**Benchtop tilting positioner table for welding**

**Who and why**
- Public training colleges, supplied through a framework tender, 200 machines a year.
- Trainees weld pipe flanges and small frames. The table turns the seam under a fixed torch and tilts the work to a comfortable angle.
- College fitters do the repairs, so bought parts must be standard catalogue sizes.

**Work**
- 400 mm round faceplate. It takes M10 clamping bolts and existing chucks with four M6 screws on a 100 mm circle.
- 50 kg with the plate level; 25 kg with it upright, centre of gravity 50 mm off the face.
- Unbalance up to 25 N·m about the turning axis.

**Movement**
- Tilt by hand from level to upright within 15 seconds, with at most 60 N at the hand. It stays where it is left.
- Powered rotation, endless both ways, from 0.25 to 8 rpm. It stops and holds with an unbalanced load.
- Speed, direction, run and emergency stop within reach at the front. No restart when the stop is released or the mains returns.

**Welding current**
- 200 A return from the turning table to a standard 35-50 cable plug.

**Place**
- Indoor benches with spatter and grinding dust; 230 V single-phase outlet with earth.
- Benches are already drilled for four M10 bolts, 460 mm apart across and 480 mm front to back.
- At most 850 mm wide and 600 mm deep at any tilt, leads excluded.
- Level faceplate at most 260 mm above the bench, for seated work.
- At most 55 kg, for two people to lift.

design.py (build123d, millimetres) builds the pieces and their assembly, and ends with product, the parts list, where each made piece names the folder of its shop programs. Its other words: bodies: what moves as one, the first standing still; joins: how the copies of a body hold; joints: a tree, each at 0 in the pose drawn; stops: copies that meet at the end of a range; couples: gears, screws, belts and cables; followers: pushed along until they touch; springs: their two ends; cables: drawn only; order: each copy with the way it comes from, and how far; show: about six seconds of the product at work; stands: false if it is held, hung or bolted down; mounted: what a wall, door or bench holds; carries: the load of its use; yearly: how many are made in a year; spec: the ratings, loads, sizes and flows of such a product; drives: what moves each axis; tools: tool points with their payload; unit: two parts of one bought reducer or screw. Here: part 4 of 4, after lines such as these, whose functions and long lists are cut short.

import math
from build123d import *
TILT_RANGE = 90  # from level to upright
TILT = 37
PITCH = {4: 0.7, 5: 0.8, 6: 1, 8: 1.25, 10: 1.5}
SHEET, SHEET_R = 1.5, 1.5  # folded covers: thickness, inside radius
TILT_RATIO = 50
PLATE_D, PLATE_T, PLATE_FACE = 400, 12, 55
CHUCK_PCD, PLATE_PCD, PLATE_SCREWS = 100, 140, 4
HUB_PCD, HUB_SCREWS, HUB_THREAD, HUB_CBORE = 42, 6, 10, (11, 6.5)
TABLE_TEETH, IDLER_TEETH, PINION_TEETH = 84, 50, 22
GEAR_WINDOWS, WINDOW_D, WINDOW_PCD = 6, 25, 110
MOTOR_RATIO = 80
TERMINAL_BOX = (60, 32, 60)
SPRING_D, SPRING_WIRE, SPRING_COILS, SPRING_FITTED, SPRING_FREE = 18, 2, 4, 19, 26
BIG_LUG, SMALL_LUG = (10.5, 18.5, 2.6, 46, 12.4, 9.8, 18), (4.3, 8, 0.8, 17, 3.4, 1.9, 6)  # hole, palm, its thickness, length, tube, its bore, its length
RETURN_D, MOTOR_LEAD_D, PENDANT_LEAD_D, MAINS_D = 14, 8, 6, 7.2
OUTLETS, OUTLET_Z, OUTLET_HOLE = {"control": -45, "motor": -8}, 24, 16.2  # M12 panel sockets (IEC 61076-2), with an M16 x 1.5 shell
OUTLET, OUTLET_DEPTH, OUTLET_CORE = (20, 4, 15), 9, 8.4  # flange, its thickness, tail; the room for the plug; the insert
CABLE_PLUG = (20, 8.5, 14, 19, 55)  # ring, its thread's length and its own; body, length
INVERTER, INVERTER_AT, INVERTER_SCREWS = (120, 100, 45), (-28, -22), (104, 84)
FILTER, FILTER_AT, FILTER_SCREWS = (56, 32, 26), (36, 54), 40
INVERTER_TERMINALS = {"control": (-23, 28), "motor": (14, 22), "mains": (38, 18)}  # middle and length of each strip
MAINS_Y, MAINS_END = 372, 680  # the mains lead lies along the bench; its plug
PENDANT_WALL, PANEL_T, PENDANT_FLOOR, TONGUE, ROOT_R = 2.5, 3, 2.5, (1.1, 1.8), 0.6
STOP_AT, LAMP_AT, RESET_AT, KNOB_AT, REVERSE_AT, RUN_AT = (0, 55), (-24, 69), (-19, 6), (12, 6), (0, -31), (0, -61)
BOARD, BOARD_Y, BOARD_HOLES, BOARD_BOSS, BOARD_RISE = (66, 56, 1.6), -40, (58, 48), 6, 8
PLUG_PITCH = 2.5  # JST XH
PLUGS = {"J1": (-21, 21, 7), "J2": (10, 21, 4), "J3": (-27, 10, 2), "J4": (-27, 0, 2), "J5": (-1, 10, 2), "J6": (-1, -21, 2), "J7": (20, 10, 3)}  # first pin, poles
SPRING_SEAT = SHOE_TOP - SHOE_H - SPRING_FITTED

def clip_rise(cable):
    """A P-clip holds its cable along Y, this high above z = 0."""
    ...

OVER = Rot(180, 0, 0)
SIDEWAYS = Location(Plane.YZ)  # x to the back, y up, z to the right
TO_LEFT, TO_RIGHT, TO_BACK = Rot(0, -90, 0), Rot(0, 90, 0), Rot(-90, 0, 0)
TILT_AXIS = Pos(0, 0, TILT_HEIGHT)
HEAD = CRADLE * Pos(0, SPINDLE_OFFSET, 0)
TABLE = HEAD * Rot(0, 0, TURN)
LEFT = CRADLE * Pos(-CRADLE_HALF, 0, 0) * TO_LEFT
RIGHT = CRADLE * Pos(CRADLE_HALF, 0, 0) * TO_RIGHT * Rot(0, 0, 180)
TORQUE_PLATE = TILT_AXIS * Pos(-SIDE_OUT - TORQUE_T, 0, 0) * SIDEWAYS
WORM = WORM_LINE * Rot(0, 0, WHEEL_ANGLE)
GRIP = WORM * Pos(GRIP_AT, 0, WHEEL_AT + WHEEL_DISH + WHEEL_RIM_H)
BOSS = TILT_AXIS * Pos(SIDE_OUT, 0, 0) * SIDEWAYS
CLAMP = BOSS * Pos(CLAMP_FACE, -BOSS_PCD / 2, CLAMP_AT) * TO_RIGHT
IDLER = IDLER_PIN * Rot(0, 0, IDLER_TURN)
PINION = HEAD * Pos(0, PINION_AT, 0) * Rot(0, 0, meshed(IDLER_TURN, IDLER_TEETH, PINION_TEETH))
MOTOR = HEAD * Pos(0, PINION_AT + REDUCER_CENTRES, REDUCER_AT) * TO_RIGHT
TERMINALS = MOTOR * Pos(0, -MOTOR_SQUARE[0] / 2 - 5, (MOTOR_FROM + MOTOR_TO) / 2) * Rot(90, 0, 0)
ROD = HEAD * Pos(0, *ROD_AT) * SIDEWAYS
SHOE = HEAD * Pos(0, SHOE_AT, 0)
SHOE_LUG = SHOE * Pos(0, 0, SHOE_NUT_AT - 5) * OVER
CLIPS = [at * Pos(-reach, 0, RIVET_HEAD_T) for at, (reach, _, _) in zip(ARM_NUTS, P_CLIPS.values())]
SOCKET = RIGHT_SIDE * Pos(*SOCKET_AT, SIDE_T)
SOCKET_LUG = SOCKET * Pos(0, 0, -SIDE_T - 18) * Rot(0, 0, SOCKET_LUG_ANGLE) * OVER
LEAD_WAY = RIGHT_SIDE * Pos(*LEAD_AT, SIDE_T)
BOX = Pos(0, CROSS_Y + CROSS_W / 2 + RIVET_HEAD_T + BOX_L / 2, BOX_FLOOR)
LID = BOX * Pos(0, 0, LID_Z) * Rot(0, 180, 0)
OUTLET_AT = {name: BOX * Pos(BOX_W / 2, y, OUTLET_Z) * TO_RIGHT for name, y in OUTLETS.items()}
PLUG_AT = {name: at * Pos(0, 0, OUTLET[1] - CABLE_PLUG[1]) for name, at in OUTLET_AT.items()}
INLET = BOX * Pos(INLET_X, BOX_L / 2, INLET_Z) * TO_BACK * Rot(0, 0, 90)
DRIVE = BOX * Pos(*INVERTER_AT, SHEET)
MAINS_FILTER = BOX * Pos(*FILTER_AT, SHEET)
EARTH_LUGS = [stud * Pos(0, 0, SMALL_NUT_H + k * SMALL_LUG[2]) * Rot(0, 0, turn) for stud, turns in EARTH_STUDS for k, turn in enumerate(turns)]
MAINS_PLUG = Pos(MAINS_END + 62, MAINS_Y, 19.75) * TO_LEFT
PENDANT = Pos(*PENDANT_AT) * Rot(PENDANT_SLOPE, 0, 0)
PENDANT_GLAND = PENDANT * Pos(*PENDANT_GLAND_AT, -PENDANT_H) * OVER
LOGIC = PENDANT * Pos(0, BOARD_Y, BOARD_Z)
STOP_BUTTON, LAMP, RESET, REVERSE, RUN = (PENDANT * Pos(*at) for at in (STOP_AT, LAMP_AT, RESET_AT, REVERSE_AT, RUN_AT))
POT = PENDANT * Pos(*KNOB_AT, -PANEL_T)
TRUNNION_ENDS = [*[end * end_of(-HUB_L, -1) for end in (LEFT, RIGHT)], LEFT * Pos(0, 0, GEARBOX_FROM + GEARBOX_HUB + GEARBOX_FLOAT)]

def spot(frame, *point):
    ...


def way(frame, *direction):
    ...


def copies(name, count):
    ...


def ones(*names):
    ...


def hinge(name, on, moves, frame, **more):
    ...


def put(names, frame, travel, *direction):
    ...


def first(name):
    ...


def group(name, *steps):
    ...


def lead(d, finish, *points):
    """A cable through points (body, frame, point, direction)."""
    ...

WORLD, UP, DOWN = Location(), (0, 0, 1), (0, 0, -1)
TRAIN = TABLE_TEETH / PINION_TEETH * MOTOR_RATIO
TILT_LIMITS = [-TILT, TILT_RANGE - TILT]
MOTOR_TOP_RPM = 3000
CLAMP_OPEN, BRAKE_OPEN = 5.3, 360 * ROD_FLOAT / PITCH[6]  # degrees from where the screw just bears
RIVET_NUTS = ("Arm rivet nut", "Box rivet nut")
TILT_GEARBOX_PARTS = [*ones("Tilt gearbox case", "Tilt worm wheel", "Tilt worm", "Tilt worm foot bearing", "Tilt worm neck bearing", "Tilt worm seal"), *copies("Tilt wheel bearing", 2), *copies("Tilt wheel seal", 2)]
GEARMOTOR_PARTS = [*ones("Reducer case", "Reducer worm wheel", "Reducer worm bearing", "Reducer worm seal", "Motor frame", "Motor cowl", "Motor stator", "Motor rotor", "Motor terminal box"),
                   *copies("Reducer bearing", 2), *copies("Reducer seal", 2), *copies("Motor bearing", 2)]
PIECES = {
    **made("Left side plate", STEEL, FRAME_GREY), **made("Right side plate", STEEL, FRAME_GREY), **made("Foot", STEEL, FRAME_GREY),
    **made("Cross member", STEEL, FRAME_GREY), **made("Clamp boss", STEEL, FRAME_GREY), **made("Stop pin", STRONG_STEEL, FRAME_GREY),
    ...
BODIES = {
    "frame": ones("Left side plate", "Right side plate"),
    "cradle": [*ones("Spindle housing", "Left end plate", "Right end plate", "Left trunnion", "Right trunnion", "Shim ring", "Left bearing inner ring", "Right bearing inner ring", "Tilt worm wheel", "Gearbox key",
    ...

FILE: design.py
JOINS = [
    # MIG fillet welds with a throat of 3; their beads are left out
    *[[a, b, "weld"] for a, b in (("Foot-1", "Left side plate-1"), ("Foot-2", "Left side plate-1"), ("Foot-3", "Right side plate-1"), ("Foot-4", "Right side plate-1"),
                                  ("Cross member-1", "Left side plate-1"), ("Cross member-1", "Right side plate-1"),
                                  ("Stop pin-1", "Left side plate-1"), ("Stop pin-2", "Left side plate-1"),
                                  ("Cradle arm-1", "Spindle housing-1"), ("Cradle arm-2", "Spindle housing-1"), ("Cradle arm-1", "Left end plate-1"), ("Cradle arm-2", "Right end plate-1"),
                                  ("Trunnion hub-1", "Left end plate-1"), ("Trunnion hub-2", "Right end plate-1"))],
    *[[*ones(a, b), "press"] for a, b in (("Left bearing inner ring", "Left trunnion"), ("Right bearing inner ring", "Right trunnion"),
                                          ("Upper bearing cup", "Spindle housing"), ("Lower bearing cup", "Spindle housing"),
                                          ("Upper bearing cone", "Spindle"), ("Lower bearing cone", "Spindle"), ("Spindle seal", "Spindle housing"), ("Dowel", "Spindle"), ("Idler pin", "Deck"), ("Idler bearing outer ring", "Idler gear"),
                                          ("Strap dowel", "Pendant angle"), ("Speed knob", "Potentiometer shaft"))],
    [*ones("Table gear", "Spindle"), "press"],  # shrunk on, clean and dry: the weld current crosses this seat
    [*ones("Lid gasket", "Drive box lid"), "glue"],
    [*ones("Mains connector", "Mains inlet"), "press"],  # it is plugged in, and its sprung contacts hold it
    [*ones("Stub shaft", "Tilt worm"), "glue"],  # retaining compound; the key carries the torque
    [*ones("Brake lever insert", "Brake rod"), "glue"],  # high-strength threadlocker, so that the lever also turns the rod back
    # The trunnion, end, hub, contact ring, boss, deck, gearbox and gearmotor screws go in with medium threadlocker, which is not listed
    *[[insert, "Pendant base-1", "press"] for insert in copies("Pendant insert", 2)],  # they are knurled, and melted in with a hot tip
    *[[nut, tube, "crimp"] for name, count, tube in zip(RIVET_NUTS, (2, 4), ("Cradle arm-2", "Cross member-1")) for nut in copies(name, count)],
    *[[*ones(a, b), "snap"] for a, b in (("Housing circlip", "Spindle housing"), ("Idler circlip", "Idler gear"), ("Pin circlip", "Idler pin"), ("Rod clip", "Brake rod"), ("Mains inlet", "Drive box"),
                                         ("Pendant lead grommet", "Right side plate"))],
    *[[body, "Pendant lid-1", "snap"] for body in copies("Rocker switch body", 2)],
]

ORDER = [
    group("frame",
          first("Left side plate-1"), put(copies("Foot", 2), WORLD, 20, 1, 0, 0), put(copies("Stop pin", 2), WORLD, 20, 1, 0, 0), put("Cross member-1", WORLD, 20, 1, 0, 0),
          put("Right side plate-1", WORLD, 20, 1, 0, 0), put(["Foot-3", "Foot-4"], WORLD, 20, -1, 0, 0)),
    {"put": ["@frame"]},
    group("left end", first("Left end plate-1"), put("Trunnion hub-1", LEFT, 40)),
    group("right end", first("Right end plate-1"), put("Trunnion hub-2", RIGHT, 40)),
    group("cradle", first("Spindle housing-1"), put("Cradle arm-1", LEFT, 20), put("Cradle arm-2", RIGHT, 20), put("@left end", LEFT, 30), put("@right end", RIGHT, 30)),
    put("@cradle", WORLD, 200, 0, 1, 0),
    group("left trunnion", first("Left trunnion-1"), put(ones("Left bearing inner ring", "Left bearing outer ring"), LEFT, 50, *DOWN), put(["Trunnion key-1", "Gearbox key-1"], LEFT, 10, 1, 0, 0)),
    put("@left trunnion", LEFT, 60),
    group("right trunnion", first("Right trunnion-1"), put(ones("Right bearing inner ring", "Right bearing outer ring"), RIGHT, 50, *DOWN), put("Shim ring-1", RIGHT, 30, *DOWN), put("Trunnion key-2", RIGHT, 10, 1, 0, 0)),
    put("@right trunnion", RIGHT, 80),
    *[put(f"Trunnion {part}-{k + 1}", TRUNNION_ENDS[k], 20) for k in (0, 1) for part in ("washer", "screw")],
    group("tilt gearbox", {"put": TILT_GEARBOX_PARTS}, put("Torque plate-1", TORQUE_PLATE, 10), put(copies("Gearbox screw", 4), TORQUE_PLATE, 20)),
    put("@tilt gearbox", LEFT, 100), put(copies("Torque plate screw", 2), LEFT, 20), put("Trunnion washer-3", LEFT, 10), put("Trunnion screw-3", LEFT, 20),
    group("stub shaft", first("Stub shaft-1"), put(ones("Worm key", "Handwheel key"), WORM, 10, 1, 0, 0)),
    put("@stub shaft", WORM, 40), put(ones("Handwheel", "Handwheel grip"), WORM, 30), put("End washer-1", WORM, 30), put("End screw-1", WORM, 40),
    # The boss is drawn shut on the drum before its screws are tightened, so that it centres itself
    put("Clamp boss-1", BOSS, 30), put("Clamp spacer-1", CLAMP, 30), put(ones("Clamp screw", "Clamp lever"), CLAMP, 55), put(copies("Boss screw", 2), BOSS, 40),

    put(copies("Arm rivet nut", 2), CLIPS[0], 20), *[put(ones(clip, f"{clip} liner"), CLIPS[0], 10) for clip in ("Return lead clip", "Motor lead clip")],
    put(copies("Clip lock washer", 2), CLIPS[0], 20), put(copies("Clip screw", 2), CLIPS[0], 25),
    put("Housing circlip-1", HEAD, 40, *DOWN), put(ones("Upper bearing cup", "Upper bearing cone"), HEAD, 40), put("Spindle seal-1", HEAD, 20),
    group("deck", first("Deck-1"), put("Idler pin-1", HEAD, 30), put("Idler washer-1", HEAD, 20, *DOWN), put("Idler nut-1", HEAD, 20, *DOWN), put(copies("Standoff", 4), HEAD, 10),
          put("Shoe bush-1", HEAD, 10, *DOWN), put(copies("Bush screw", 2), HEAD, 20, *DOWN), put("Shoe spring-1", HEAD, 30), put("Contact shoe-1", HEAD, 60),
          put("Shoe nut-1", HEAD, 20, *DOWN), put("Return lug-1", HEAD, 20, *DOWN), put("Shoe nut-2", HEAD, 20, *DOWN)),
    put("@deck", HEAD, 60), put(copies("Deck screw", 4), HEAD, 20),
    group("table gear", first("Table gear-1"), put("Contact ring-1", HEAD, 10, *DOWN), put(copies("Contact ring screw", GEAR_WINDOWS), HEAD, 15, *DOWN)),
    group("spindle", first("Spindle-1"), put("Dowel-1", HEAD, 15), put("Table gear key-1", TABLE, 15, 1, 0, 0), put("@table gear", HEAD, 110, *DOWN), put("Seal sleeve-1", HEAD, 90, *DOWN)),
    put("@spindle", HEAD, 110), put(ones("Lower bearing cup", "Lower bearing cone"), HEAD, 35, *DOWN), put(ones("Tab washer", "Spindle nut"), HEAD, 15, *DOWN),
    put("Housing cover-1", HEAD, 10, *DOWN), put(copies("Cover screw", 4), HEAD, 15, *DOWN),
    {"put": GEARMOTOR_PARTS, "from": way(HEAD, *DOWN), "travel": 40}, put(copies("Gearmotor screw", 4), HEAD, 20), put("Motor lead gland-1", TERMINALS, 12),
    group("pinion", first("Pinion shaft-1"), put("Pinion key-1", PINION, 10, 1, 0, 0)),
    put("@pinion", HEAD, 80), put("End washer-2", HEAD, 10, *DOWN), put("Pinion lock washer-1", HEAD, 10, *DOWN), put("End screw-2", HEAD, 20, *DOWN),
    group("idler", first("Idler gear-1"), put(ones("Idler bearing inner ring", "Idler bearing outer ring"), HEAD, 20), put("Idler circlip-1", HEAD, 10)),
    put("@idler", HEAD, 25), put("Pin circlip-1", HEAD, 10),
    put("Gear guard-1", HEAD, 50), put(copies("Guard screw", 4), HEAD, 10), put("Brake post-1", HEAD, 30), put("Brake ring-1", HEAD, 30), put("Brake screw-1", HEAD, 55), put("Brake nut-1", HEAD, 15, *DOWN),
    put("Brake rod-1", ROD, 280), put("Rod clip-1", ROD, 15, -1, 0, 0), put(ones("Brake lever insert", "Brake lever"), ROD, 12),
    put("Table hub-1", HEAD, 15), put(copies("Hub screw", HUB_SCREWS), HEAD, 25), put("Faceplate-1", HEAD, 10), put(copies("Faceplate screw", PLATE_SCREWS), HEAD, 25),

    put(ones("Return socket body", "Return socket contact"), SOCKET, 35), *[put(name, SOCKET, 20, *DOWN) for name in ("Return socket nut-1", "Return lug-2", "Socket washer-1", "Socket bolt-1")],
    group("lid", first("Drive box lid-1"), put("Lid gasket-1", LID, 20), put("Earth screw-2", LID, 15, *DOWN), *[put(name, LID, 20) for name in ("Earth stud nut-2", "Earth lug-4", "Earth lock washer-4", "Earth nut-2")]),
    # The drive box is wired, tested and closed on the bench; in the frame it is only plugged in
    group("drive box", first("Drive box-1"), put("Earth screw-1", BOX, 15, *DOWN), *[put(name, BOX, 55) for name in ("Earth stud nut-1", *copies("Earth lug", 3), "Earth lock washer-3", "Earth nut-1")],
          put(ones("Box foot stud", "Box foot"), BOX, 20, *DOWN), put("Box foot nut-1", BOX, 55),
          put(ones("Inverter heat sink", "Inverter", "Inverter terminals"), BOX, 60), put([*ones("Filter can", "Filter potting"), *copies("Filter pole", 2)], BOX, 60),
          put(copies("Earth lock washer", 2), BOX, 10, *DOWN), put(copies("Unit screw", 6), BOX, 10, *DOWN), put(ones("Mains inlet", "Mains switch rocker"), INLET, 40),
          *[step for name in ("Control socket", "Motor socket") for step in (put(ones(name, f"{name} insert"), BOX, 20, 1, 0, 0), {"put": ones(f"{name} nut"), "path": [[-20, 0, 0], [0, 0, 45]]})],
          put("@lid", BOX, 20), put(copies("Lid screw", 2), BOX, 12, 1, 0, 0), put(["Lid screw-3", "Lid screw-4"], BOX, 12, -1, 0, 0)),

    put(copies("Box rivet nut", 4), WORLD, 20, 0, 1, 0), put("@drive box", WORLD, 300, 0, 1, 0), put(copies("Box lock washer", 4), WORLD, 10, 0, 1, 0), put(copies("Box screw", 4), WORLD, 25, 0, 1, 0),
    *[put(ones(name, f"{name} ring"), BOX, 12, 1, 0, 0) for name in ("Control plug", "Motor plug")],
    put("Pendant lead grommet-1", LEAD_WAY, 20), group("angle", first("Pendant angle-1"), put("Strap dowel-1", PENDANT, 15)), put("@angle", WORLD, 10, 1, 0, 0), put(copies("Angle screw", 2), WORLD, 20, 1, 0, 0),
    group("pendant lid", first("Pendant lid-1"), put(ones("Emergency stop body", "Emergency stop head"), PENDANT, 20), put("Emergency stop nut-1", PENDANT, 20, *DOWN), put("Emergency stop contacts-1", PENDANT, 10, *DOWN),
          put("Pilot lamp-1", PENDANT, 25), put("Pilot lamp nut-1", PENDANT, 20, *DOWN), put(ones("Reset button body", "Reset button"), PENDANT, 40), put("Reset button nut-1", PENDANT, 35, *DOWN),
          put(ones("Potentiometer body", "Potentiometer shaft"), PENDANT, 30, *DOWN), put("Potentiometer nut-1", PENDANT, 20), put(ones("Speed knob", "Speed knob cap"), PENDANT, 20),
          put(["Rocker switch body-1", "Rocker-1"], PENDANT, 25), put(["Rocker switch body-2", "Rocker-2"], PENDANT, 25)),
    group("pendant", first("Pendant base-1"), put(copies("Pendant insert", 2), PENDANT, 10, *DOWN), put("Pendant lead gland-1", PENDANT, 12, *DOWN), put("Pendant lead gland nut-1", PENDANT, 45),
          put("Logic board-1", PENDANT, 40), put(copies("Board screw", 4), PENDANT, 40), put("@pendant lid", PENDANT, 40), put(copies("Case screw", 4), PENDANT, 50, *DOWN),
          put("Pendant strap-1", PENDANT, 10, *DOWN), put(copies("Pendant screw", 2), PENDANT, 15, *DOWN)),
    put("@pendant", PENDANT, 20), put("Strap screw-1", PENDANT, 15), put("Mains connector-1", INLET, 25), put("Mains plug-1", WORLD, 20),
]


def plug_pin(name, pin):
    """Where a wire goes down into a plug on the logic board."""
    return "frame", LOGIC, (PLUGS[name][0] + (pin - 1) * PLUG_PITCH, PLUGS[name][1], BOARD[2]), DOWN


def pendant_wire(colour, name, pin, *points):
    """From a control into its plug, by way of a loop that lets the lid be lifted off."""
    body, frame, (x, y, z), direction = plug_pin(name, pin)
    return lead(1.2, colour + " plastic", *[("frame", PENDANT, at, heading) for at, heading in points], (body, frame, (x, y, z + 7), direction), plug_pin(name, pin))


def box_wire(colour, *points):
    return lead(2.2, colour + " plastic", *[("frame", *point) if len(point) == 3 else ("frame", BOX, *point) for point in points])


def terminal(strip, offset, heading=-1):
    return DRIVE, (INVERTER[0] / 2, INVERTER_TERMINALS[strip][0] + offset, OUTLET_Z - SHEET), (heading, 0, 0)


def out_of_plug(name):
    return [("frame", PLUG_AT[name], (0, 0, CABLE_PLUG[4] - z), UP) for z in (12, 0)]


def through_clip(k, cable, heading):
    return [("cradle", CLIPS[k], (0, heading * y, clip_rise(cable)), (0, heading, 0)) for y in (-8, 8)]


def lug_end(frame, size, heading):
    return frame, (size[3] - size[1] / 2, 0, size[4] / 2), (heading, 0, 0)


EAST, WEST, BACKWARD, FORWARD = (1, 0, 0), (-1, 0, 0), (0, 1, 0), (0, -1, 0)
CORES = (("brown", -1), ("blue", 1))
# The motor lead and the return lead hang in loops behind the right arm, which are long enough for the whole tilt
CABLES = [
    lead(MAINS_D, "#a8a396 plastic", ("frame", INLET, (0, -13.5, 52), UP), ("frame", WORLD, (-35, 300, MAINS_D / 2), (0.3, 1, 0)), ("frame", WORLD, (50, MAINS_Y, MAINS_D / 2), EAST),
         ("frame", WORLD, (MAINS_END - 80, MAINS_Y, MAINS_D / 2), EAST), ("frame", MAINS_PLUG, (0, 0, 62), DOWN)),
    *[box_wire(colour, (INLET, (7 * side, -15.5, -32), DOWN), (INLET, (5.5 * side, -2.5, -43), BACKWARD), (INLET, (4 * side, 10.5, -32), UP)) for colour, side in CORES],
    *[box_wire(colour, (INLET, (4 * side, 17.5, -32), DOWN), (INLET, (4 * side, 2, -47.5), FORWARD), ((-32, 33, 29 - 4 * side), EAST), (MAINS_FILTER, (-FILTER[0] / 2 - 7, -7 * side, FILTER[2] - 8), EAST)) for colour, side in CORES],
    *[box_wire(colour, (MAINS_FILTER, (FILTER[0] / 2 + 7, -7 * side, FILTER[2] - 8), EAST), ((88 - 3 * side, 34, 22), FORWARD), ((68, 13.5 + 2.5 * side, OUTLET_Z), WEST), terminal("mains", 2.5 * side - 2.5)) for colour, side in CORES],
    box_wire("green", (INLET, (0, -11.5, -32), DOWN), ((-54, 36, 18), (-0.2, 0, -1)), ((-46, 41, 7), (0.9, 0.45, 0)), lug_end(EARTH_LUGS[0], SMALL_LUG, -1)),
    box_wire("green", lug_end(EARTH_LUGS[1], SMALL_LUG, 1), ((2, 39, 8), (0.7, -0.7, 0)), ((16, 33, 9), EAST), ((42, 33, 11), EAST), ((52, 27, 18), (0, -0.7, 0.7)), ((42, 21, OUTLET_Z), WEST), terminal("mains", 5)),
    box_wire("green", lug_end(EARTH_LUGS[2], SMALL_LUG, 1), ((-20, 76, 17), UP), ((-22, 73, 36), (-0.3, -0.5, 0.8)), ((-62, 56, 50), FORWARD), ((-35, 42, 49), (0.95, 0.3, 0)), lug_end(EARTH_LUGS[3], SMALL_LUG, -1)),
    *[lead(d, "grey plastic", ("frame", *terminal(name, 0, 1)), ("frame", OUTLET_AT[name], (0, 0, -OUTLET[2]), UP)) for name, d in (("motor", MOTOR_LEAD_D), ("control", PENDANT_LEAD_D))],
    lead(MOTOR_LEAD_D, "#6a6660 plastic", *out_of_plug("motor"),
         ("frame", WORLD, (203, 122, 68), (0.1, 0.7, 0.7)), ("frame", WORLD, (200, 175, 135), (-0.15, 0.7, 1)), ("frame", TILT_AXIS, (195, 140, 20), (0.4, -1, -0.1)), *through_clip(1, MOTOR_LEAD_D, 1),
         ("cradle", TERMINALS, (0, 0, TERMINAL_BOX[1] + 45), DOWN), ("cradle", TERMINALS, (0, 0, TERMINAL_BOX[1]), DOWN), ("cradle", TERMINALS, (0, 0, 6), DOWN)),
    lead(PENDANT_LEAD_D, "black rubber", *out_of_plug("control"),
         ("frame", LEAD_WAY, (0, 0, -30), UP), ("frame", LEAD_WAY, (0, 0, 35), UP), ("frame", PENDANT_GLAND, (0, 0, 22), DOWN), ("frame", PENDANT_GLAND, (0, 0, -8), DOWN),
         ("frame", PENDANT, (-32.5, 6, -11), (0.2, -1, 0)), plug_pin("J1", 4)),
    lead(RETURN_D, "black rubber", ("shoe", *lug_end(SHOE_LUG, BIG_LUG, 1)), *through_clip(0, RETURN_D, 1), ("frame", TILT_AXIS, (215, 165, 60), (0.4, 1, 0)),
         ("frame", WORLD, (222, 200, 130), (0, -0.8, -1)), ("frame", *lug_end(SOCKET_LUG, BIG_LUG, -1))),
    *[pendant_wire("red", "J2", pin, ((x, STOP_AT[1] - 13, -34), FORWARD), ((x, 28, -34), FORWARD), ((7.5 + 2.5 * pin, -13, -24), FORWARD)) for pin, x in ((1, -5), (3, 5))],
    *[pendant_wire("red", "J2", pin, ((x, STOP_AT[1] + 13, -34), BACKWARD), ((x, STOP_AT[1] + 20, -34), BACKWARD), ((x + reach / 2, 81.5, -34), EAST), ((x + reach, STOP_AT[1] + 19, -34), FORWARD),
                   ((x + reach, 30, -32), FORWARD), ((7.5 + 2.5 * pin, -13, -24), FORWARD)) for pin, x, reach in ((2, -5, 24), (4, 5, 11))],
    *[pendant_wire("black", "J3", pin, ((RESET_AT[0] + x, RESET_AT[1] + 1.4, -31), BACKWARD), ((-9, 20 - x / 2, -27), EAST), ((1 - x / 4, 0, -20), FORWARD), ((-20, -26 - x / 4, -20), (-1, -0.5, 0)))
      for pin, x in ((1, -4), (2, 4))],
    *[pendant_wire(colour, "J4", pin, ((LAMP_AT[0] + x, LAMP_AT[1], -18), DOWN), ((-33 + x, 55, -30), (-0.3, -1, 0)), ((-35 + x, -15, -28), FORWARD), ((-31 + 2.5 * pin, -34, -23), (0.3, -1, 0)))
      for colour, pin, x in (("red", 1, -1.2), ("black", 2, 1.2))],
    *[pendant_wire("yellow", plug, pin, ((0, at[1] + y, -19), DOWN), ((-8, at[1] + y, -24), (-1, 0, 0.3)), ((-34, at[1] + side * 5, -10 + y / 2), (0, side, 0)), ((-12, at[1] + side * 7 + y / 4, -20), EAST))
      for plug, at, side in (("J5", REVERSE_AT, -1), ("J6", RUN_AT, 1)) for pin, y in ((1, -3.5), (2, 3.5))],
    *[pendant_wire("white", "J7", pin, ((KNOB_AT[0] + 5 * (pin - 2), KNOB_AT[1] - 17.5, -PANEL_T - 3.5), FORWARD), ((29 + 2 * pin, -45, -9), FORWARD), ((22 + 2 * pin, -60, -16), (-0.5, 0, -1)), ((17.5 + 2.5 * pin, -40, -22), BACKWARD))
      for pin in (1, 2, 3)],
]

product = {
    "name": "Tilting welding positioner, 400 mm faceplate",
    "yearly": 200,
    "pieces": PIECES,
    "bodies": BODIES,
    "joins": JOINS,
    "joints": [
        hinge("tilt", "frame", "cradle", TILT_AXIS * SIDEWAYS, range=TILT_LIMITS, holds_by=ones("Tilt worm", "Tilt worm wheel")),
        hinge("rotation", "cradle", "table", HEAD),
        hinge("handwheel", "frame", "handwheel", WORM),
        hinge("grip", "handwheel", "grip", GRIP),
        hinge("idler", "cradle", "idler", IDLER),
        hinge("pinion", "cradle", "pinion", PINION),
        hinge("rotor", "cradle", "rotor", MOTOR),
        {**hinge("shoe", "cradle", "shoe", SHOE, range=[-3, 0]), "type": "slide"},  # as it wears it also rises, by up to 5
        # Clamp and brake are drawn open, with their screws just bearing. A quarter turn the other way draws each tight: the clamp's lever has 190 degrees free
        # for that, outward and up, and the brake's swings all round. That stroke only bends the rings, and is left out of the ranges
        {**hinge("tilt clamp", "frame", "tilt clamp", CLAMP, range=[0, CLAMP_OPEN]), "type": "screw", "pitch": PITCH[8]},
        {**hinge("table brake", "cradle", "table brake", ROD, range=[0, BRAKE_OPEN]), "type": "screw", "pitch": PITCH[6]},
        {**hinge("emergency stop", "frame", "emergency stop", STOP_BUTTON * OVER, range=[0, 5]), "type": "slide"},
        {**hinge("reset", "frame", "reset", RESET * OVER, range=[0, 2.5]), "type": "slide"},
        hinge("speed", "frame", "speed", POT * OVER, range=[-150, 150]),
        hinge("reverse", "frame", "reverse", REVERSE * TO_LEFT, range=[0, 20]),
        hinge("run", "frame", "run", RUN * TO_LEFT, range=[0, 20]),
        hinge("mains switch", "frame", "mains switch", INLET * Pos(0, 14, 2) * TO_BACK, range=[0, 16]),
    ],
    "stops": [*[{"joint": "tilt", "at": at, "between": ["Left end plate-1", pin]} for at, pin in zip(TILT_LIMITS, copies("Stop pin", 2))],
              {"joint": "tilt clamp", "at": CLAMP_OPEN, "between": ones("Clamp lever", "Right side plate")}, {"joint": "table brake", "at": BRAKE_OPEN, "between": ones("Rod clip", "Right end plate")}],
    "couples": [
        {"follows": "handwheel", "drive": "tilt", "ratio": TILT_RATIO, "between": ones("Tilt worm", "Tilt worm wheel"), "unit": True},
        {"follows": "idler", "drive": "rotation", "ratio": -TABLE_TEETH / IDLER_TEETH, "between": ones("Idler gear", "Table gear")},
        {"follows": "pinion", "drive": "idler", "ratio": -IDLER_TEETH / PINION_TEETH, "between": ones("Pinion shaft", "Idler gear")},
        {"follows": "rotor", "drive": "pinion", "ratio": MOTOR_RATIO, "between": ones("Motor rotor", "Reducer worm wheel"), "unit": True},
    ],
    "springs": [{"copy": "Shoe spring-1", "from": ["cradle", spot(SHOE, 0, 0, SPRING_SEAT)], "to": ["shoe", spot(SHOE, 0, 0, SPRING_SEAT + SPRING_FITTED)]}],
    "followers": [{"joint": "shoe", "between": ones("Contact shoe", "Contact ring"), "toward": 1}],
    # 305:1, with 0.43 for the worm and 0.97 for each mesh, makes 79 N m of the motor's 0.64. The inverter limits that to 78, and to 52 (14.5 at the gearbox) after a minute.
    # The rated torque holds up to 7 rpm; at the top speed the weakened field gives 35 N m
    "drives": [{"joint": "rotation", "by": ones("Motor stator", "Motor rotor"), "rated": 52, "peak": 78, "speed": round(MOTOR_TOP_RPM * 6 / TRAIN), "brake": False}],
    "tools": [{"on": "Faceplate-1", "at": spot(HEAD, 0, 0, PLATE_FACE), "payload_kg": 50}],  # that is level; upright it is 25 kg, 50 off the face
    # Rail 230 V AC, 250 W, 5 A fuse: plug, grey lead 3 x 1 mm2, inlet with fuse and switch, filter, inverter. Earth goes to its own stud, and from there to the inverter and the lid.
    # The box's ears and the tube's holes are masked for the coat, so that lock washers and rivet nuts earth the frame.
    # Rail 3 x 230 V, 1.4 A: inverter to the motor (0.65 A) by the motor socket and the screened lead of 4 x 1 mm2, whose fourth core earths the cradle.
    # The inverter's vector control makes up the slip from 2 to 105 Hz: 0.2 to 9.8 rpm, or from 125 mm/min on a 200 mm seam. 25 N m is a third of the motor's torque,
    # which it bears without its fan; the inverter's thermal model, which counts the speed, trips at more.
    # Rail 24 V DC, 200 mA: inverter to the logic board (J1) by the control socket and the pendant lead of 7 x 0.25 mm2; it feeds the relay, the lamp (J4) and the run and reverse rockers (J6, J5).
    # Rail 10 V DC, 5 mA: inverter to the speed potentiometer (J7), whose wiper goes back through the same lead.
    # Emergency stop (J2), in two channels: one contact cuts the run signal and the relay's coil, the other the inverter's safe torque-off line. Only the reset button (J3) picks the relay up again.
    # The inverter is set to start on a rising edge of the run signal, so neither the reset nor the mains coming back starts the table.
    # Weld return, 200 A: bolted faceplate and hub, spindle, shrunk-on gear, contact ring, sprung shoe, lead of 50 mm2, insulated socket.
    # The worm holds the table, so there is no motor brake; nor is there an encoder or sensor, and the fan sits on the motor's shaft.
    "cables": CABLES,
    "order": ORDER,
    "show": [{"move": {"tilt": -TILT}, "seconds": 1.2}, {"move": {"rotation": 75}, "seconds": 1.5, "steady": True},
             {"move": {"tilt": TILT_RANGE - TILT, "rotation": 185}, "seconds": 2.2}, {"move": {"tilt": 0, "rotation": 250}, "seconds": 1.3}],
    "carries": [{"on": ["Faceplate-1"], "newtons": 490}],
    "stands": False,
    "mounted": copies("Foot", 4),
    "spec": {"grams": 49000, "volts": 230, "watts": 250,
             "loads": [{"joint": "rotation", "newton_metres": 25}, {"joint": "tilt", "newton_metres": 63}, {"joint": "handwheel", "newtons": 100},
                       {"on": "Emergency stop body-1", "newtons": 150, "way": way(PENDANT, *DOWN), "at": spot(STOP_BUTTON, 0, 0, 11)}],
             "mates": [["Faceplate-1", f"PCD {CHUCK_PCD}"]]},
}
